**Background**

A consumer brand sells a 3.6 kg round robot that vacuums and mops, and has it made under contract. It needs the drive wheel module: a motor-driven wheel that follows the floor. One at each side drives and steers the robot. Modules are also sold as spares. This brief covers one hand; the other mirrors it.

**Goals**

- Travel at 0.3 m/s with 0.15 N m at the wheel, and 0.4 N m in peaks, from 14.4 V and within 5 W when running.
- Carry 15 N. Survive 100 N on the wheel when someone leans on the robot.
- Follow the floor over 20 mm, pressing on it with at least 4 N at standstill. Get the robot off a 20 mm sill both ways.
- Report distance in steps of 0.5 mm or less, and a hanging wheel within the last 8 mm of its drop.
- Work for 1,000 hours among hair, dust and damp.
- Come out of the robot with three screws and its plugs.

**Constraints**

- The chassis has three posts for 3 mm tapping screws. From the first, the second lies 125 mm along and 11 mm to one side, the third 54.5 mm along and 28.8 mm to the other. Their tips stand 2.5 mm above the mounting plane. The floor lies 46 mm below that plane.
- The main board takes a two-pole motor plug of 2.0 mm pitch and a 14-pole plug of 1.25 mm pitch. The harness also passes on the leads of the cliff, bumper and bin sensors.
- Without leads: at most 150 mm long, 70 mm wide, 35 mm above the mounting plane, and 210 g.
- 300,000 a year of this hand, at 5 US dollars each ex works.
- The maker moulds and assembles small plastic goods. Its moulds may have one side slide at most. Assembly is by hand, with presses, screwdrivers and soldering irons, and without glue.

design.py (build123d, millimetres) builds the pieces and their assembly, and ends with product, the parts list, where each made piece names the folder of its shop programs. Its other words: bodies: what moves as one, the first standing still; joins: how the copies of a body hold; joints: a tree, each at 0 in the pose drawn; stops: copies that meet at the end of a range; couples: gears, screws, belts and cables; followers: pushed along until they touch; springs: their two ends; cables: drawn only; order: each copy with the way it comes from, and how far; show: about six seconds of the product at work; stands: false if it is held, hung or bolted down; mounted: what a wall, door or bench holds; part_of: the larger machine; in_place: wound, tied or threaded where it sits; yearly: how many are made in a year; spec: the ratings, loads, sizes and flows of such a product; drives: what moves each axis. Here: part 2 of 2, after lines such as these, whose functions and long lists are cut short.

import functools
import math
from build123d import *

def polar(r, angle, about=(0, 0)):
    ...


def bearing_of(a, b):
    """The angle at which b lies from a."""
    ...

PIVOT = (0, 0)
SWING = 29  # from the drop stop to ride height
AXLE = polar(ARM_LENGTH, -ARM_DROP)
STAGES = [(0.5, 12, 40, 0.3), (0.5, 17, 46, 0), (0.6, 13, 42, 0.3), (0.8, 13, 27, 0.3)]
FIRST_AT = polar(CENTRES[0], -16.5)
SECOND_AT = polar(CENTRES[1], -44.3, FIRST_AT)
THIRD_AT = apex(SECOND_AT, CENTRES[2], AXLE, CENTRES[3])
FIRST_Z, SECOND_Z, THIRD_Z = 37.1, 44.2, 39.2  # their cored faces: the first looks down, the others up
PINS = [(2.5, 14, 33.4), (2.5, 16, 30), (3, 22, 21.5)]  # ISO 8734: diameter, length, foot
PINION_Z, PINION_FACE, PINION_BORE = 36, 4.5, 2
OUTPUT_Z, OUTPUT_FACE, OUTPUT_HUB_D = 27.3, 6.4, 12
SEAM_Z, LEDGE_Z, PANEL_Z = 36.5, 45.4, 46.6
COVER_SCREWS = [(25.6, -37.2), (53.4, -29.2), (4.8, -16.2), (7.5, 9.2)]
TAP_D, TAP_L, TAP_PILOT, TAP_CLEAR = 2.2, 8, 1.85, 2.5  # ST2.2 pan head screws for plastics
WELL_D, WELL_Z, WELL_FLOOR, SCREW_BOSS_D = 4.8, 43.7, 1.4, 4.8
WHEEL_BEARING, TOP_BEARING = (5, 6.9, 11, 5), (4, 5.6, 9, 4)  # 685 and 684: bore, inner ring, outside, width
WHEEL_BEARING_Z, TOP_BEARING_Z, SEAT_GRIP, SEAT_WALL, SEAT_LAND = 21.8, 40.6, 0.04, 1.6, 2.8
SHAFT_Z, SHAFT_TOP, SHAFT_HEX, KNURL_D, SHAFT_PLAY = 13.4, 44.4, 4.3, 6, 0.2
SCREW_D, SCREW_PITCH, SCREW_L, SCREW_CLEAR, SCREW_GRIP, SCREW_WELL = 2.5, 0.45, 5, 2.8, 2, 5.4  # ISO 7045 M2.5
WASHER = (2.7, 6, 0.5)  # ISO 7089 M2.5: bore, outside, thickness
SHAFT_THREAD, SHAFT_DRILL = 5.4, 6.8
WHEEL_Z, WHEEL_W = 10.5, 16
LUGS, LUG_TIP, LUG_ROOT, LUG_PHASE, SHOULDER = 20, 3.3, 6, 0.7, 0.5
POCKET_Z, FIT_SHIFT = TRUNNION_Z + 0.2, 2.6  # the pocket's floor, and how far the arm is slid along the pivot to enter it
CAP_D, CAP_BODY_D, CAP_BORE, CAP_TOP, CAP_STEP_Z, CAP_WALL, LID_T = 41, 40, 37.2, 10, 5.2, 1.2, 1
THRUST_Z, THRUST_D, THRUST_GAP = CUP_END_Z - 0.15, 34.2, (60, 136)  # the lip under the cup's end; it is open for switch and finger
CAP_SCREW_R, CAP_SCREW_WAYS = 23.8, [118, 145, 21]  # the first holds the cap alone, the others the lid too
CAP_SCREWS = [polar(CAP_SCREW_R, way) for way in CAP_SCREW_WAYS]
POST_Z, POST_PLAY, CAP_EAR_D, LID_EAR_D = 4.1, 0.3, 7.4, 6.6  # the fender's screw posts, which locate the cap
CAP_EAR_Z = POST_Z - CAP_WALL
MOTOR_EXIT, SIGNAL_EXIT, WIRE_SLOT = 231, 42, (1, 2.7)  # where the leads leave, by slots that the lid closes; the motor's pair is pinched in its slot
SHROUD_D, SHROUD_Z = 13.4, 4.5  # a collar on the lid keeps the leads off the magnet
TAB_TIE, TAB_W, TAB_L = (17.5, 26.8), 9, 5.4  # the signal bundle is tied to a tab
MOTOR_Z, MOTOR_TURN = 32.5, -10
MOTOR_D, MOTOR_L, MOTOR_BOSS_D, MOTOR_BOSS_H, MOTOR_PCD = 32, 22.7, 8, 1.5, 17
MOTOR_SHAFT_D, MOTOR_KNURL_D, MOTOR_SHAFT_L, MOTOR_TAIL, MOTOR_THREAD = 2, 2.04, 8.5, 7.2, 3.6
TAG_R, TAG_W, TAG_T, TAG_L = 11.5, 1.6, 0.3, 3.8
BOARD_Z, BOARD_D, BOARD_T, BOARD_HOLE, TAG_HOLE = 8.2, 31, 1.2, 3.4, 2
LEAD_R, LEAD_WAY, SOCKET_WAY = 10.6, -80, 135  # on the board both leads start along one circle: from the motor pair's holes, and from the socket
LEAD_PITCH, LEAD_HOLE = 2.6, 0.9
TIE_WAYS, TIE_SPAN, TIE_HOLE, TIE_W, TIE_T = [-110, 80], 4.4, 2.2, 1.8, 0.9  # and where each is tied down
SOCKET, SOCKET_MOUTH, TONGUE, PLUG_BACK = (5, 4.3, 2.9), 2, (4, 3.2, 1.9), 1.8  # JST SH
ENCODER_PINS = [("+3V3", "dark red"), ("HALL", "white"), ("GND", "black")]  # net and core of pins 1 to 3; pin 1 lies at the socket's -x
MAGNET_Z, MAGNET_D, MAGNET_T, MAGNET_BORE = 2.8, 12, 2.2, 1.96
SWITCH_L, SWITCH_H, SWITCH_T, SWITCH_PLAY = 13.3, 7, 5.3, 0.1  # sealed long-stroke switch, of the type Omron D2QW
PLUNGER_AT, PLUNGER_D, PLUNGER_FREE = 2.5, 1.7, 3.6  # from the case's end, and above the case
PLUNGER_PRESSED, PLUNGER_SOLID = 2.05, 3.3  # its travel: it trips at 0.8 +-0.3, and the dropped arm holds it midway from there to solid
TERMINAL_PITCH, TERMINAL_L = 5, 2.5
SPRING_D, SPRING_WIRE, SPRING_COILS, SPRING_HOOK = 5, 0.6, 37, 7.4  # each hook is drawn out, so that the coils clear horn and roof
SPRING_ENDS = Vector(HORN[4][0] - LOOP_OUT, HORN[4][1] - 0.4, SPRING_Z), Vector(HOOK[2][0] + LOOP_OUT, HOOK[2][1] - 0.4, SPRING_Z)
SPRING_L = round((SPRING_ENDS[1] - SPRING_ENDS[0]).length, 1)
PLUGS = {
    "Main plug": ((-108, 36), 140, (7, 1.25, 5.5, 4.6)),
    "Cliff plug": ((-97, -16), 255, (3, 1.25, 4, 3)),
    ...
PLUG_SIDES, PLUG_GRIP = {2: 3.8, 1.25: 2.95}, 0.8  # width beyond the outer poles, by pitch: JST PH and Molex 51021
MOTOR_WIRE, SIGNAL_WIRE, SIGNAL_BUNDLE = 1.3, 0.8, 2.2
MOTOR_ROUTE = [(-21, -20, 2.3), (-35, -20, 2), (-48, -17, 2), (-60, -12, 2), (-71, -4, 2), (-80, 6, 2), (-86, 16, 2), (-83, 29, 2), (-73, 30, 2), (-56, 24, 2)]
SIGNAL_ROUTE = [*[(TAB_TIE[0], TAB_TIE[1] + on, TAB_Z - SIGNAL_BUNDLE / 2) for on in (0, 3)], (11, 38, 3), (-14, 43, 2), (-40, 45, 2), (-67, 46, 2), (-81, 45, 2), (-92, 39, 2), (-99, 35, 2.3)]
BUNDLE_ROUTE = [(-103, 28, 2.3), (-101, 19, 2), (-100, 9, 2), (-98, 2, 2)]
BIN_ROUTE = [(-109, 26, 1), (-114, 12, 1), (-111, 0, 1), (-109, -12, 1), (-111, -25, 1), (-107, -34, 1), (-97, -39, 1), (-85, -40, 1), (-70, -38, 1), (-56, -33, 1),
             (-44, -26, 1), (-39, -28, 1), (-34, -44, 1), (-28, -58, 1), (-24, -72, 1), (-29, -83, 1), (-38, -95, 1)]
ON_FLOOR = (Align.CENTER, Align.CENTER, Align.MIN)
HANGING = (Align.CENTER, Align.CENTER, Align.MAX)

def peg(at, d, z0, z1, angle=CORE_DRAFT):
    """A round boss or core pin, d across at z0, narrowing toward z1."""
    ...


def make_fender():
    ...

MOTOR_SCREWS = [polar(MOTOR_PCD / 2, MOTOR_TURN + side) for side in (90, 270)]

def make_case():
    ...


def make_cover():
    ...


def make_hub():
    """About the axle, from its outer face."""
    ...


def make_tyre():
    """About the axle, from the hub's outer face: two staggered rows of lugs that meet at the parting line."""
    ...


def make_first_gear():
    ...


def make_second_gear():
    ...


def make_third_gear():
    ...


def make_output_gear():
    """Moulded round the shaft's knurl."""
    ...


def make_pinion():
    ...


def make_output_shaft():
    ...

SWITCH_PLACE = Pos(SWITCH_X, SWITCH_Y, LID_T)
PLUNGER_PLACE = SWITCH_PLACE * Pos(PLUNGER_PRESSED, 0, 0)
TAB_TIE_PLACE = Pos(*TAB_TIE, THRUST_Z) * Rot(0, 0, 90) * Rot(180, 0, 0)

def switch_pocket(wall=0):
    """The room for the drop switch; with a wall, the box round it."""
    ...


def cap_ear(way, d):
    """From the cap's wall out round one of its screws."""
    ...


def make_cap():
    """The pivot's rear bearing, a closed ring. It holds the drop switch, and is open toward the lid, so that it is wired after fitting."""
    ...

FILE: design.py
def make_lid():
    """Shuts the encoder's room, the wire slots and the switch's box."""
    with BuildPart() as lid:
        with BuildSketch():
            Circle(CAP_BODY_D / 2)
            add([switch_pocket(CAP_WALL), *[cap_ear(way, LID_EAR_D) for way in CAP_SCREW_WAYS[1:]]])
        extrude(amount=LID_T)
        # shroud round the magnet, and a pilot in the cap between the slots
        add(peg(PIVOT, SHROUD_D + 2 * LID_T, LID_T, SHROUD_Z) - peg(PIVOT, SHROUD_D, SHROUD_Z, LID_T))
        for start, end in (THRUST_GAP[1], MOTOR_EXIT - 15), (MOTOR_EXIT + 10, SIGNAL_EXIT + 360 - 15):
            with BuildSketch(Plane.XY.offset(LID_T)):
                SlotArc(Edge.make_circle((CAP_BORE - LID_T) / 2 - 0.1, start_angle=start, end_angle=end), LID_T)
            extrude(amount=CAP_WALL)
        # two screw wells
        for at in CAP_SCREWS[1:]:
            add(peg(at, LID_EAR_D, LID_T, CAP_EAR_Z))
            add([peg(at, WELL_D - 0.2, 0, CAP_EAR_Z - LID_T), peg(at, TAP_CLEAR, 0, CAP_EAR_Z, 0)], mode=Mode.SUBTRACT)
    return lid.part


# ---------------------------------------------------------------- spring and board
def make_spring():
    # an extension spring with a long hook at each end, drawn as a tube from hook to hook
    with BuildPart() as spring:
        Cylinder(SPRING_D / 2, SPRING_L, align=ON_FLOOR)
        Cylinder(SPRING_D / 2 - SPRING_WIRE, SPRING_L, align=ON_FLOOR, mode=Mode.SUBTRACT)
    return spring.part


# The board's parts face the lid, and its x runs through the motor's tags.
BOARD_PLACE = Pos(0, 0, BOARD_Z) * Rot(0, 0, MOTOR_TURN) * Rot(180, 0, 0)
LEAD_PADS = [polar(LEAD_R + side * LEAD_PITCH / 2, LEAD_WAY) for side in (-1, 1)]
TIE_HOLES = [polar(LEAD_R + side * TIE_SPAN / 2, way) for way in TIE_WAYS for side in (-1, 1)]
TIE_PLACES = [BOARD_PLACE * Rot(0, 0, way) * Pos(LEAD_R, 0) * Rot(0, 0, -90) for way in TIE_WAYS]
SOCKET_ON_BOARD = Rot(0, 0, SOCKET_WAY) * Pos(LEAD_R, -SOCKET_MOUTH, BOARD_T)
SOCKET_PLACE = BOARD_PLACE * SOCKET_ON_BOARD


def make_board():
    with BuildPart() as board:
        with BuildSketch():
            Circle(BOARD_D / 2)
            Circle(BOARD_HOLE / 2, mode=Mode.SUBTRACT)
            with Locations((-TAG_R, 0), (TAG_R, 0)):
                Circle(TAG_HOLE / 2, mode=Mode.SUBTRACT)
            with Locations(*LEAD_PADS):
                Circle(LEAD_HOLE / 2, mode=Mode.SUBTRACT)
            with Locations(*TIE_HOLES):
                Circle(TIE_HOLE / 2, mode=Mode.SUBTRACT)
        extrude(amount=BOARD_T)
    return board.part


# ---------------------------------------------------------------- bought parts
def make_motor():
    with BuildPart() as motor:
        Cylinder(MOTOR_D / 2, MOTOR_L, align=HANGING)
        fillet(motor.edges().group_by(Axis.Z)[-1], 0.9)
        Cylinder(MOTOR_BOSS_D / 2, MOTOR_BOSS_H, align=ON_FLOOR)
        with Locations((0, 0, -MOTOR_L)):
            Cylinder(MOTOR_BOSS_D / 2, 1.2, align=HANGING)  # rear bearing
            with Locations((-TAG_R, 0), (TAG_R, 0)):
                Box(TAG_T, TAG_W, TAG_L, align=HANGING)
                Box(2, 3.4, MOTOR_Z - MOTOR_L - BOARD_Z, align=HANGING)  # the tags' shoulders, on which the board lies
        Cylinder(MOTOR_SHAFT_D / 2 + 0.02, 3 * MOTOR_L, mode=Mode.SUBTRACT)
        with Locations((0, MOTOR_PCD / 2), (0, -MOTOR_PCD / 2)):
            Cylinder(SCREW_D / 2, MOTOR_THREAD, align=HANGING, mode=Mode.SUBTRACT)
    return motor.part


def make_motor_shaft():
    with BuildPart() as shaft:
        with Locations((0, 0, MOTOR_SHAFT_L)):
            Cylinder(MOTOR_SHAFT_D / 2, MOTOR_SHAFT_L + MOTOR_L + MOTOR_TAIL, align=HANGING)
        chamfer(shaft.edges().filter_by(GeomType.CIRCLE), 0.2)
        with Locations((0, 0, PINION_Z - MOTOR_Z)):
            Cylinder(MOTOR_KNURL_D / 2, PINION_FACE - 0.5, align=ON_FLOOR)  # knurl for the pinion, drawn plain
    return shaft.part


def make_magnet():
    with BuildPart() as magnet:
        Cylinder(MAGNET_D / 2, MAGNET_T, align=ON_FLOOR)
        Cylinder(MAGNET_BORE / 2, MAGNET_T, align=ON_FLOOR, mode=Mode.SUBTRACT)
    return magnet.part


def make_pin(d, length):
    with BuildPart() as pin:
        Cylinder(d / 2, length, align=ON_FLOOR)
        chamfer(pin.edges().filter_by(GeomType.CIRCLE), d / 10)
    return pin.part


def make_inner_ring(bore, ring, outside, width):
    with BuildPart() as inner:
        Cylinder(ring / 2, width, align=ON_FLOOR)
        Cylinder(bore / 2, width, align=ON_FLOOR, mode=Mode.SUBTRACT)
    return inner.part


def make_outer_ring(bore, ring, outside, width):
    """With the balls and seals."""
    with BuildPart() as outer:
        Cylinder(outside / 2, width, align=ON_FLOOR)
        Cylinder(ring / 2 + 0.05, width, align=ON_FLOOR, mode=Mode.SUBTRACT)
        with Locations((0, 0, 0), (0, 0, width)):
            Cylinder(outside / 2 - (ring - bore) / 2, 0.6, mode=Mode.SUBTRACT)
    return outer.part


def make_screw(d, length, head_d, head_h, tip):
    """A pan head screw with a cross recess."""
    with BuildPart() as screw:
        with BuildSketch(Plane.XZ):
            with BuildLine():
                Polyline((head_d / 2, head_h / 2), (head_d / 2, 0), (d / 2, 0), (d / 2, tip[1] - length), (tip[0] / 2, -length), (0, -length), (0, head_h), (head_d * 0.3, head_h))
                RadiusArc((head_d * 0.3, head_h), (head_d / 2, head_h / 2), head_h * 0.7)
            make_face()
        revolve(axis=Axis.Z)
        with BuildSketch(Plane.XZ, Plane.YZ):
            Polygon((-d * 0.55, head_h), (-0.3, 0.4), (0.3, 0.4), (d * 0.55, head_h), align=None)
        extrude(amount=0.28, both=True, mode=Mode.SUBTRACT)
    return screw.part


def make_washer(bore, outside, thick):
    with BuildPart() as washer:
        Cylinder(outside / 2, thick, align=ON_FLOOR)
        Cylinder(bore / 2, thick, align=ON_FLOOR, mode=Mode.SUBTRACT)
    return washer.part


ON_PLUNGER = Location((0, PLUNGER_AT, SWITCH_T / 2), (0, 90, 0))


def make_switch_case():
    """From the corner beside the plunger, which points to -x."""
    with BuildPart() as case:
        Box(SWITCH_H, SWITCH_L, SWITCH_T, align=Align.MIN)
        chamfer(case.edges().filter_by(Axis.Z), 0.4)
        with Locations(ON_PLUNGER):
            Cylinder(PLUNGER_D / 2 + 0.03, SWITCH_H - 1, align=ON_FLOOR, mode=Mode.SUBTRACT)
    return case.part


def make_switch_plunger():
    """At rest. Its rubber boot is left off"""
    with BuildPart() as plunger:
        with Locations(ON_PLUNGER * Pos(0, 0, -PLUNGER_FREE)):
            Cylinder(PLUNGER_D / 2, PLUNGER_FREE + SWITCH_H - 1 - PLUNGER_SOLID, align=ON_FLOOR)
        fillet(plunger.edges().sort_by(Axis.X)[0], 0.7)
    return plunger.part


def make_switch_terminals():
    with BuildPart() as terminals:
        with Locations((SWITCH_H, SWITCH_L / 2, SWITCH_T / 2)), GridLocations(0, TERMINAL_PITCH, 1, 2):
            Box(TERMINAL_L, 0.5, 1.2, align=(Align.MIN, Align.CENTER, Align.CENTER))
    return terminals.part


def make_socket():
    """JST SH, three poles, side entry: its mouth looks along -y."""
    with BuildPart() as socket:
        Box(*SOCKET, align=(Align.CENTER, Align.MIN, Align.MIN))
        with Locations((0, 0, SOCKET[2] / 2)):
            Box(*TONGUE, align=(Align.CENTER, Align.MIN, Align.CENTER), mode=Mode.SUBTRACT)
    return socket.part


def make_encoder_plug():
    """JST SH, three poles, from the socket's mouth."""
    with BuildPart() as plug:
        with Locations((0, 0, SOCKET[2] / 2)):
            Box(TONGUE[0] + 0.04, *TONGUE[1:], align=(Align.CENTER, Align.MIN, Align.CENTER))  # friction lock
            Box(TONGUE[0], PLUG_BACK, SOCKET[2] - 0.2, align=(Align.CENTER, Align.MAX, Align.CENTER))
    return plug.part


def make_tie(plate, bundle):
    """Drawn tight through two holes in a plate and over a bundle that runs along x."""
    held = plate + bundle
    with BuildPart() as tie:
        with BuildSketch(Plane.YZ):
            with Locations((0, held / 2)):
                RectangleRounded(TIE_SPAN + TIE_T, held + 2 * TIE_T, TIE_T)
                Rectangle(TIE_SPAN - TIE_T, held, mode=Mode.SUBTRACT)
        extrude(amount=TIE_W / 2, both=True)
        with Locations((0, (TIE_SPAN - TIE_T) / 2, plate)):
            Box(TIE_W + 1.4, 2.8, 2.6, align=(Align.CENTER, Align.MIN, Align.MIN))  # head
    return tie.part


def make_plug(poles, pitch, long, high):
    """A crimp housing that lies on z = 0; its wires enter at y = 0 and it plugs in along +y."""
    wide = (poles - 1) * pitch + PLUG_SIDES[pitch] - PLUG_GRIP
    with BuildPart() as plug:
        Box(wide, long, high, align=(Align.CENTER, Align.MIN, Align.MIN))
        Box(wide + PLUG_GRIP, 0.9, high, align=(Align.CENTER, Align.MIN, Align.MIN))  # grip
        with Locations((0, long, high)), GridLocations(wide - 0.6, 0, 2, 1):
            Box(0.6, long, 0.4, align=(Align.CENTER, Align.MAX, Align.MIN))  # keys
        with Locations((0, long * 0.6, high)), GridLocations(pitch, 0, poles, 1):
            Box(pitch * 0.55, long * 0.45, 1, mode=Mode.SUBTRACT)  # lances
        with Locations((0, long, high / 2)), GridLocations(pitch, 0, poles, 1):
            Box(pitch * 0.5, 2, pitch * 0.6, mode=Mode.SUBTRACT)  # contacts
    return plug.part


# ---------------------------------------------------------------- harness
def plug_place(name):
    at, heading, _ = PLUGS[name]
    return Location((*at, 0), heading - 90)


def pole(name, k, poles):
    """The point and way at which wire k enters a plug."""
    count, pitch, _, high = PLUGS[name][2]
    rows = 2 if poles > count else 1
    spot = plug_place(name) * Pos((k // rows - (count - 1) / 2) * pitch, 0, high * (k % rows + 1) / (rows + 1))
    return spot.position, Vector(*polar(1, PLUGS[name][1]))


def twisted(route, core, cores, d, pitch, phase=0):
    """Points and ways of one core of a bundle that is twisted along a route."""
    middle, lay = Edge.make_spline([Vector(p) for p in route]), d / 2 / math.sin(math.pi / cores) * 1.02
    steps = round(4 * middle.length / pitch)
    out = []
    for k in range(steps + 1):
        along = middle.tangent_at(k / steps)
        aside = along.cross(Vector(0, 0, 1)).normalized()
        turn = math.radians(phase + 90 * k + 360 * core / cores)
        up = aside.cross(along)
        out.append((middle.position_at(k / steps) + (aside * math.cos(turn) + up * math.sin(turn)) * lay, along + (up * math.cos(turn) - aside * math.sin(turn)) * (2 * math.pi * lay / pitch)))
    return out


def wire(d, colour, *runs):
    """A cable through runs of (body, [(point, way), ...])."""
    plain = lambda v: [round(c, 2) for c in v]
    return {"d": d, "finish": f"{colour} plastic", "through": [[body, plain(p), plain(Vector(way).normalized())] for body, run in runs for p, way in run]}


def leaving(name, k, poles):
    point, way = pole(name, k, poles)
    return point, -way


def slack_loop(tie, exit_way, d, k, cores):
    """Core k from its tie on the board, in a loose turn round the magnet's shroud, to its slot in the cap: the runs on the arm and on the fender."""
    start, z = MOTOR_TURN - TIE_WAYS[tie], LID_T + WIRE_SLOT[1] / 2 + ((cores - 1) / 2 - k) * d
    heading = lambda way, fall=0: Vector(*polar(1, way), -fall)
    tied = (TIE_PLACES[tie] * Pos(0, (k - (cores - 1) / 2) * d, BOARD_T + d / 2)).position
    on_arm = [(tied, heading(start + 90)), (Vector(*polar(LEAD_R + 0.4 + k * d / 2, start + 50), z + 0.4), heading(start + 135, 0.15))]
    return on_arm, [(Vector(*polar(14.4, exit_way - 14), z), heading(exit_way + 70)), *[(Vector(*polar(r, exit_way), z), heading(exit_way)) for r in (CAP_BORE / 2, CAP_BODY_D / 2)]]


def harness():
    wires, along_y = [], Vector(0, 1, 0)
    for k, colour in enumerate(("dark red", "yellow")):
        pad = (BOARD_PLACE * Pos(*LEAD_PADS[k], BOARD_T)).position
        on_arm, on_fender = slack_loop(0, MOTOR_EXIT, MOTOR_WIRE, k, 2)
        wires.append(wire(MOTOR_WIRE, colour, ("arm", [(pad, Vector(*polar(1, MOTOR_TURN - LEAD_WAY + 95), -0.3)), *on_arm]), ("fender", [*on_fender, *twisted(MOTOR_ROUTE, k, 2, MOTOR_WIRE, 24, 90), pole("Motor plug", k, 2)])))
    for k, (_, colour) in enumerate(ENCODER_PINS):
        start = (SOCKET_PLACE * Pos(k - 1, -PLUG_BACK, SOCKET[2] / 2)).position
        on_arm, on_fender = slack_loop(1, SIGNAL_EXIT, SIGNAL_WIRE, k, 3)
        rising = (Vector(TAB_TIE[0] + 0.3, TAB_TIE[1] - 7, on_fender[-1][0].Z + 0.5), along_y)
        wires.append(wire(SIGNAL_WIRE, colour, ("arm", [(start, PLUG_WAY), *on_arm]), ("fender", [*on_fender, rising, *twisted(SIGNAL_ROUTE, k, 5, SIGNAL_WIRE, 26, -72), pole("Main plug", 9 + k, 14)])))
    for k, colour in enumerate(("grey", "black")):
        start = (SWITCH_PLACE * Pos(SWITCH_H + TERMINAL_L, SWITCH_L / 2 + (0.5 - k) * TERMINAL_PITCH, SWITCH_T / 2)).position
        wires.append(wire(SIGNAL_WIRE, colour, ("fender", [(start, polar(1, 50 * k - 30)), *twisted(SIGNAL_ROUTE, 3 + k, 5, SIGNAL_WIRE, 26, -72), pole("Main plug", 12 + k, 14)])))
    for k, colour in enumerate(("dark red", "black", "yellow", "grey", "purple", "dark green", "black")):
        end = pole("Cliff plug", k, 3) if k < 3 else pole("Bumper plug", k - 3, 4)
        wires.append(wire(SIGNAL_WIRE, colour, ("fender", [leaving("Main plug", 2 + k, 14), *twisted(BUNDLE_ROUTE, k, 7, SIGNAL_WIRE * 1.4, 36), end])))
    for k, colour in enumerate(("dark red", "black")):
        wires.append(wire(SIGNAL_WIRE, colour, ("fender", [leaving("Main plug", k, 14), *twisted(BIN_ROUTE, k, 2, SIGNAL_WIRE, 12), pole("Bin plug", k, 2)])))
    return wires


# ---------------------------------------------------------------- assembly
def meshed(stage, pinion_at, wheel_at, pinion_turn):
    """How far a stage's wheel is turned when its pinion stands at pinion_turn."""
    _, pinion, wheel, _ = STAGES[stage]
    line = bearing_of(pinion_at, wheel_at)
    return line + 180 + 180 / wheel + (line - pinion_turn) * pinion / wheel


FIRST_TURN = meshed(0, PIVOT, FIRST_AT, 0)
SECOND_TURN = meshed(1, FIRST_AT, SECOND_AT, FIRST_TURN)
THIRD_TURN = meshed(2, SECOND_AT, THIRD_AT, SECOND_TURN)
OUTPUT_TURN = meshed(3, THIRD_AT, AXLE, THIRD_TURN)
FLIP = Rot(180, 0, 0)
PLUG_WAY = Vector(*polar(1, MOTOR_TURN - SOCKET_WAY + 90))  # out of the socket's mouth
SPRING_WAY = (SPRING_ENDS[1] - SPRING_ENDS[0]).normalized()
SPRING_PLACE = Plane((SPRING_ENDS[0] + SPRING_ENDS[1] - SPRING_WAY * SPRING_L) / 2, x_dir=(0, 0, 1), z_dir=SPRING_WAY).location

if __name__ == "__main__":
    tapping, screw = make_screw(TAP_D, TAP_L, 4.2, 1.8, (0.4, 1.75)), make_screw(SCREW_D, SCREW_L, 5, 2.1, (1.9, 0.3))
    assembly = Compound(children=[
        Location() * make_fender(),  # Fender-1
        Location() * make_cap(),  # Motor cap-1
        Location() * make_lid(),  # Cap lid-1
        *[Pos(*at, CAP_EAR_Z - LID_T * (k > 0)) * FLIP * tapping for k, at in enumerate(CAP_SCREWS)],  # Cap screw
        SWITCH_PLACE * make_switch_case(),  # Drop switch-1
        SWITCH_PLACE * make_switch_terminals(),  # Switch terminals-1
        PLUNGER_PLACE * make_switch_plunger(),  # Switch plunger-1
        SPRING_PLACE * make_spring(),  # Spring-1
        Location() * make_case(),  # Gearbox case-1
        Location() * make_cover(),  # Gearbox cover-1
        *[Pos(*at, WELL_Z) * tapping for at in COVER_SCREWS],  # Cover screw
        Pos(0, 0, MOTOR_Z) * Rot(0, 0, MOTOR_TURN) * make_motor(),  # Motor-1
        Pos(0, 0, MOTOR_Z) * make_motor_shaft(),  # Motor shaft-1
        *[Pos(*at, MOTOR_Z + SCREW_GRIP) * screw for at in MOTOR_SCREWS],  # Motor screw, nylon patch
        BOARD_PLACE * make_board(),  # Encoder board-1
        SOCKET_PLACE * make_socket(),  # Encoder socket-1
        SOCKET_PLACE * make_encoder_plug(),  # Encoder plug-1
        TIE_PLACES[0] * make_tie(BOARD_T, MOTOR_WIRE),  # Motor lead tie-1
        TIE_PLACES[1] * make_tie(BOARD_T, SIGNAL_WIRE),  # Encoder lead tie-1
        TAB_TIE_PLACE * make_tie(CAP_WALL, SIGNAL_BUNDLE),  # Signal tie-1
        Pos(0, 0, MAGNET_Z) * make_magnet(),  # Encoder magnet-1
        Pos(0, 0, PINION_Z + PINION_FACE) * FLIP * make_pinion(),  # Pinion-1
        Pos(*FIRST_AT, PINS[0][2]) * make_pin(*PINS[0][:2]),  # First pin-1
        Pos(*SECOND_AT, PINS[1][2]) * make_pin(*PINS[1][:2]),  # Second pin-1
        Pos(*THIRD_AT, PINS[2][2]) * make_pin(*PINS[2][:2]),  # Third pin-1
        Pos(*FIRST_AT, FIRST_Z) * Rot(0, 0, FIRST_TURN) * make_first_gear(),  # First gear-1
        Pos(*SECOND_AT, SECOND_Z) * Rot(0, 0, SECOND_TURN) * FLIP * make_second_gear(),  # Second gear-1
        Pos(*THIRD_AT, THIRD_Z) * Rot(0, 0, THIRD_TURN) * FLIP * make_third_gear(),  # Third gear-1
        Pos(*AXLE, OUTPUT_Z) * Rot(0, 0, OUTPUT_TURN) * make_output_gear(),  # Output gear-1
        Pos(*AXLE, SHAFT_Z) * Rot(0, 0, LUG_PHASE) * make_output_shaft(),  # Output shaft-1
        Pos(*AXLE, WHEEL_BEARING_Z) * make_inner_ring(*WHEEL_BEARING),  # Wheel bearing inner-1
        Pos(*AXLE, WHEEL_BEARING_Z) * make_outer_ring(*WHEEL_BEARING),  # Wheel bearing outer-1
        Pos(*AXLE, TOP_BEARING_Z) * make_inner_ring(*TOP_BEARING),  # Top bearing inner-1
        Pos(*AXLE, TOP_BEARING_Z) * make_outer_ring(*TOP_BEARING),  # Top bearing outer-1
        Pos(*AXLE, WHEEL_Z) * Rot(0, 0, LUG_PHASE) * make_hub(),  # Hub-1
        Pos(*AXLE, WHEEL_Z) * Rot(0, 0, LUG_PHASE) * make_tyre(),  # Tyre-1
        Pos(*AXLE, SHAFT_Z) * FLIP * make_washer(*WASHER),  # Wheel washer-1
        Pos(*AXLE, SHAFT_Z - WASHER[2]) * FLIP * screw,  # Wheel screw, nylon patch-1
        plug_place("Motor plug") * make_plug(*PLUGS["Motor plug"][2]),  # Motor plug-1
        plug_place("Main plug") * make_plug(*PLUGS["Main plug"][2]),  # Main plug-1
        plug_place("Cliff plug") * make_plug(*PLUGS["Cliff plug"][2]),  # Cliff plug-1
        plug_place("Bumper plug") * make_plug(*PLUGS["Bumper plug"][2]),  # Bumper plug-1
        plug_place("Bin plug") * make_plug(*PLUGS["Bin plug"][2]),  # Bin plug-1
    ])

UP, DOWN = [0, 0, 1], [0, 0, -1]
MOTOR = "brushed DC motor 520, 12 V, 7000 rpm, 4.5 mN m rated, 25 mN m at stall, shaft at both ends, knurled at the front"
SWITCH = "sealed long-stroke microswitch with pin plunger, 13.3 x 5.3, type D2QW, normally open, 30 V 0.1 A, 1.5 N, 2.5 mm overtravel, IP67"
PIN_NAMES = ["First pin", "Second pin", "Third pin"]
WHITE, NATURAL = "#e4e6ea plastic", "#efece0 plastic"


def hinge(name, at, z):
    return {"name": name, "type": "hinge", "on": "arm", "moves": name, "at": [*at, z], "axis": UP}


def crimp_housing(name):
    return {"bought": name, "material": "nylon", "finish": "white plastic", "grams": 0.3}


product = {
    "name": "Robot vacuum drive wheel module",
    "yearly": 300000,
    "part_of": "robot vacuum cleaner",
    "stands": False,
    "mounted": ["Fender-1"],  # by three screws through its ears, which belong to the robot
    "pieces": {
        "Fender": {"folder": "fender", "material": "ABS", "finish": WHITE},
        "Gearbox case": {"folder": "case", "material": "PC-ABS", "finish": WHITE},
        "Gearbox cover": {"folder": "cover", "material": "PC-ABS", "finish": WHITE},
        "Motor cap": {"folder": "cap", "material": "acetal (POM)", "finish": WHITE},
        "Cap lid": {"folder": "lid", "material": "ABS", "finish": WHITE},
        "Hub": {"folder": "hub", "material": "PA6-GF30", "finish": "#1c1c1e plastic"},
        "Tyre": {"folder": "tyre", "material": "TPU", "finish": "black rubber"},
        "Pinion": {"folder": "pinion", "material": "brass C360", "finish": "brass"},
        "First gear": {"folder": "first_gear", "material": "acetal (POM)", "finish": "white plastic"},
        "Second gear": {"folder": "second_gear", "material": "PA6", "finish": NATURAL},
        "Third gear": {"folder": "third_gear", "material": "acetal (POM)", "finish": "white plastic"},
        "Output gear": {"folder": "output_gear", "material": "PA6", "finish": NATURAL},
        "Output shaft": {"folder": "output_shaft", "material": "cold-heading steel C10C", "finish": "blackened steel", "threads": [{"male": False, "d": SCREW_D, "pitch": SCREW_PITCH, "from": [0, 0, 0], "to": [0, 0, SHAFT_THREAD]}]},
        "Spring": {"folder": "spring", "material": "spring steel", "finish": "steel"},
        "Encoder board": {"folder": "board", "material": "FR4", "finish": "green plastic"},
        "Motor": {"bought": MOTOR, "material": "steel", "finish": "zinc steel", "grams": 60, "threads": [{"male": False, "d": SCREW_D, "pitch": SCREW_PITCH, "from": [0, y, 0], "to": [0, y, -MOTOR_THREAD]} for y in (-MOTOR_PCD / 2, MOTOR_PCD / 2)]},
        "Motor shaft": {"bought": MOTOR, "material": "steel", "finish": "steel", "grams": 1},
        "Encoder magnet": {"bought": "encoder disc 12 x 2.2, bonded ferrite, 8 poles, for a 2 mm shaft", "material": "bonded ferrite", "finish": "dark grey plastic", "grams": 0.9},
        "Drop switch": {"bought": SWITCH, "material": "pbt", "finish": "black plastic", "grams": 0.7},
        "Switch plunger": {"bought": SWITCH, "material": "acetal", "finish": "white plastic", "grams": 0.02},
        "Switch terminals": {"bought": SWITCH, "material": "brass", "finish": "silver-plated", "grams": 0.03},
        **{name: {"bought": f"hardened dowel pin {d} m6 x {length}, steel, ISO 8734", "material": "hardened steel, 60 HRC", "finish": "ground steel"} for name, (d, length, _) in zip(PIN_NAMES, PINS)},
        "Wheel bearing inner": {"bought": "BEARING 685"},
        "Wheel bearing outer": {"bought": "BEARING 685"},
        "Top bearing inner": {"bought": "BEARING 684"},
        "Top bearing outer": {"bought": "BEARING 684"},
        "Cover screw": {"bought": f"TAPPING {TAP_D}x{TAP_L}"},
        "Cap screw": {"bought": f"TAPPING {TAP_D}x{TAP_L}"},
        "Motor screw, nylon patch": {"bought": f"ISO7045 M{SCREW_D}x{SCREW_L}"},
        "Wheel screw, nylon patch": {"bought": f"ISO7045 M{SCREW_D}x{SCREW_L}"},
        "Wheel washer": {"bought": f"ISO7089 M{SCREW_D}"},
        **{name: {"bought": "cable tie 1.8 x 71, nylon", "material": "nylon", "finish": "black plastic", "grams": 0.1} for name in ("Motor lead tie", "Encoder lead tie", "Signal tie")},
        "Encoder socket": crimp_housing("socket JST SH SM03B-SRSS-TB, 3 poles, 1 A"),
        "Encoder plug": crimp_housing("plug JST SHR-03V-S, 3 poles, 1 A"),
        "Motor plug": crimp_housing("plug JST PHR-2, 2 poles, 2 A"),
        "Main plug": crimp_housing("crimp plug 1.25 mm, 2 x 7 poles, 1 A"),
        "Cliff plug": crimp_housing("crimp plug 1.25 mm, 3 poles, 1 A"),
        "Bumper plug": crimp_housing("crimp plug 1.25 mm, 4 poles, 1 A"),
        "Bin plug": crimp_housing("crimp plug 1.25 mm, 2 poles, 1 A"),
    },
    "bodies": {
        "fender": ["Fender-1"],
        "arm": ["Gearbox case-1", "Gearbox cover-1", *[f"Cover screw-{k + 1}" for k in range(len(COVER_SCREWS))], "Motor-1", "Motor screw, nylon patch-1", "Motor screw, nylon patch-2", "Encoder board-1", "Encoder socket-1", "Encoder plug-1", "Motor lead tie-1", "Encoder lead tie-1",
                *[f"{name}-1" for name in PIN_NAMES], "Wheel bearing outer-1", "Top bearing outer-1"],
        "wheel": ["Hub-1", "Tyre-1", "Wheel washer-1", "Wheel screw, nylon patch-1", "Output shaft-1", "Output gear-1", "Wheel bearing inner-1", "Top bearing inner-1"],
        "third gear": ["Third gear-1"],
        "second gear": ["Second gear-1"],
        "first gear": ["First gear-1"],
        "rotor": ["Motor shaft-1", "Pinion-1", "Encoder magnet-1"],
        "switch plunger": ["Switch plunger-1"],
    },
    "joins": [
        # Pins and outer rings are a light press, and are also shut in between shoulders of case and cover.
        *[[f"{name}-1", "Gearbox case-1", "press"] for name in PIN_NAMES],
        ["Wheel bearing outer-1", "Gearbox case-1", "press"],
        ["Top bearing outer-1", "Gearbox cover-1", "press"],
        # the journals are ground to k5 and drawn at their nominal size
        ["Wheel bearing inner-1", "Output shaft-1", "press"],
        ["Top bearing inner-1", "Output shaft-1", "press"],
        ["Output gear-1", "Output shaft-1", "overmould"],
        ["Tyre-1", "Hub-1", "overmould"],
        # 0.4 N m gives 16 MPa on the flanks of the hexagon; the washer seats on the shaft's end, so the screw clamps steel.
        ["Hub-1", "Output shaft-1", "press"],
        ["Pinion-1", "Motor shaft-1", "press"],
        ["Encoder magnet-1", "Motor shaft-1", "press"],
        ["Encoder board-1", "Motor-1", "solder"],
        ["Encoder socket-1", "Encoder board-1", "solder"],
        ["Encoder plug-1", "Encoder socket-1", "press"],  # a friction lock that a finger undoes
        ["Motor lead tie-1", "Encoder board-1", "tie"],
        ["Encoder lead tie-1", "Encoder board-1", "tie"],
        ["Signal tie-1", "Motor cap-1", "tie"],
    ],
    "joints": [
        {"name": "suspension", "type": "hinge", "on": "fender", "moves": "arm", "at": [*PIVOT, SEAM_Z], "axis": UP, "range": [0, SWING]},
        hinge("wheel", AXLE, WHEEL_BEARING_Z),
        hinge("third gear", THIRD_AT, THIRD_Z),
        hinge("second gear", SECOND_AT, SECOND_Z),
        hinge("first gear", FIRST_AT, FIRST_Z),
        hinge("rotor", PIVOT, MOTOR_Z),
        {"name": "switch plunger", "type": "slide", "on": "fender", "moves": "switch plunger", "at": list((SWITCH_PLACE * ON_PLUNGER).position), "axis": [1, 0, 0], "range": [-PLUNGER_PRESSED, PLUNGER_SOLID - PLUNGER_PRESSED]},
    ],
    "stops": [
        {"joint": "suspension", "at": 0, "between": ["Gearbox cover-1", "Fender-1"]},
        {"joint": "suspension", "at": SWING, "between": ["Gearbox case-1", "Fender-1"]},
    ],
    # teeth, pins and both pivot bearings carry a plastic-safe grease, which isn't drawn
    "couples": [
        {"follows": follows, "drive": drive, "ratio": -STAGES[k][2] / STAGES[k][1], "between": between}
        for k, follows, drive, between in (
            (3, "third gear", "wheel", ["Third gear-1", "Output gear-1"]),
            (2, "second gear", "third gear", ["Second gear-1", "Third gear-1"]),
            (1, "first gear", "second gear", ["First gear-1", "Second gear-1"]),
            (0, "rotor", "first gear", ["Pinion-1", "First gear-1"]),
        )
    ],
    # The switch trips in the wheel's last 3 mm. The finger may stand 1.25 off either way; switch, mouldings and play add up to 1.1 at the worst.
    "followers": [{"joint": "switch plunger", "between": ["Switch plunger-1", "Gearbox case-1"], "toward": -1}],
    # 8.3 N dropped and 13.3 N at ride height (0.31 N m); with the arm's weight, 5.1 to 6.4 N at the tyre.
    # Traction adds its moment when the pivot leads: under its 15 N share of the robot, the arm stays on the ride stop up to 0.33 N m.
    "springs": [{"copy": "Spring-1", "from": ["arm", list(SPRING_ENDS[0])], "to": ["fender", list(SPRING_ENDS[1])]}],
    # 4.5 mN m x 60.5 x 0.7 gives 0.19 N m; the tyre slips at 0.4. 83 rpm is 0.3 m/s.
    "drives": [{"joint": "wheel", "by": ["Motor-1", "Motor shaft-1"], "rated": 0.15, "peak": 0.4, "speed": 500, "brake": False}],
    # Motor rail: 14.4 V from a bridge on the robot's main board, pulsed to 12 V, 0.3 A running; the bridge limits it to 0.65 A (0.4 N m) of its 1.6 at stall,
    #   by the motor plug and the red and yellow pair (26 AWG) to the encoder board, whose tracks feed the motor's tags.
    # Logic rail: 3.3 V, 5 mA, from the main board by the main plug, the red core (pin 1) and the black (pin 3) to the Hall switch;
    #   its pulses return on the white core (pin 2), and the main board takes their direction from its bridge.
    # Drop switch: COM and NO by the grey and black cores to an input of the main board, which then shuts the bridge off.
    # The cliff, bumper and bin branches only pass from the main plug to the robot's own sensors.
    "cables": harness(),
    "order": [
        {"put": ["Fender-1"]},
        {"group": "arm", "steps": [
            {"put": ["Gearbox case-1"]},
            {"put": [f"{name}-1" for name in PIN_NAMES], "from": UP, "travel": 20},
            {"group": "motor", "steps": [
                {"put": ["Motor-1", "Motor shaft-1"]},
                {"put": ["Pinion-1"], "from": UP, "travel": 8},
                {"group": "board", "steps": [
                    {"put": ["Encoder board-1"]},
                    {"put": ["Encoder socket-1"], "from": DOWN, "travel": 5},
                    {"put": ["Motor lead tie-1"], "in_place": "tied"},  # the other tie is laid through its holes now, and stays open
                ]},
                {"put": ["@board"], "from": DOWN, "travel": 10},
                {"put": ["Encoder magnet-1"], "from": DOWN, "travel": 6},
            ]},
            {"put": ["@motor"], "from": DOWN, "travel": 42},
            {"put": ["Motor screw, nylon patch-1", "Motor screw, nylon patch-2"], "from": UP, "travel": 20},
            {"group": "output", "steps": [
                {"put": ["Output shaft-1"]},
                {"put": ["Output gear-1"], "from": UP, "travel": 20},
                {"put": ["Wheel bearing outer-1", "Wheel bearing inner-1"], "from": DOWN, "travel": 15},
            ]},
            {"put": ["@output"], "from": UP, "travel": 35},
            {"put": ["Third gear-1"], "from": UP, "travel": 22},
            {"put": ["First gear-1"], "from": UP, "travel": 14},
            {"put": ["Second gear-1"], "from": UP, "travel": 16},
            {"put": ["Top bearing outer-1", "Top bearing inner-1"], "from": UP, "travel": 10},
            {"put": ["Gearbox cover-1"], "from": UP, "travel": 15},
            {"put": [f"Cover screw-{k + 1}" for k in range(len(COVER_SCREWS))], "from": UP, "travel": 15},
            {"group": "wheel", "steps": [{"put": ["Hub-1"]}, {"put": ["Tyre-1"], "in_place": "poured"}]},
            {"put": ["@wheel"], "from": DOWN, "travel": 28},
            {"put": ["Wheel washer-1"], "from": DOWN, "travel": 10},
            {"put": ["Wheel screw, nylon patch-1"], "from": DOWN, "travel": 20},
        ]},
        {"put": ["@arm"], "path": [[0, 0, -FIT_SHIFT], [0, -35, 0]]},  # in at the rim, then along the pivot onto the stub; the cap keeps it there
        {"put": ["Motor cap-1"], "from": DOWN, "travel": 14},  # the motor's pair hangs through its open ring
        {"put": ["Cap screw-1"], "from": DOWN, "travel": 14},
        # the arm has no spring yet, and swings aside as the free plunger meets the finger's ramp
        {"put": ["Drop switch-1", "Switch plunger-1", "Switch terminals-1"], "from": DOWN, "travel": 10},
        {"put": ["Encoder plug-1"], "path": [list(PLUG_WAY * (TONGUE[1] + 0.2)), [0, 0, -10]]},
        {"put": ["Encoder lead tie-1"], "in_place": "tied"},
        {"put": ["Signal tie-1"], "in_place": "tied"},

        {"put": ["Cap lid-1"], "from": DOWN, "travel": 10},  # once both leads are pressed into their slots
        {"put": ["Cap screw-2", "Cap screw-3"], "from": DOWN, "travel": 14},
        {"put": ["Spring-1"], "from": [0, 1, 0], "travel": 12},  # one hook goes on, then the other is drawn over
        {"put": [f"{name}-1" for name in PLUGS], "from": UP, "travel": 10},  # they come crimped on the harness
    ],
    "show": [
        {"move": {"suspension": SWING}, "seconds": 1},
        {"move": {"wheel": -540}, "seconds": 1.6, "steady": True},
        {"move": {"wheel": -720, "suspension": 10}, "seconds": 0.6, "steady": True},
        {"move": {"wheel": -900, "suspension": SWING}, "seconds": 0.6, "steady": True},
        {"move": {"wheel": -720}, "seconds": 1},
        {"move": {"suspension": 0}, "seconds": 1},
    ],
    "spec": {
        "grams": 190,
        "volts": 14.4,
        "watts": 5,
        "loads": [{"joint": "wheel", "newton_metres": 0.4}, {"on": "Tyre-1", "newtons": 15, "way": [0, 1, 0]}],
    },
}
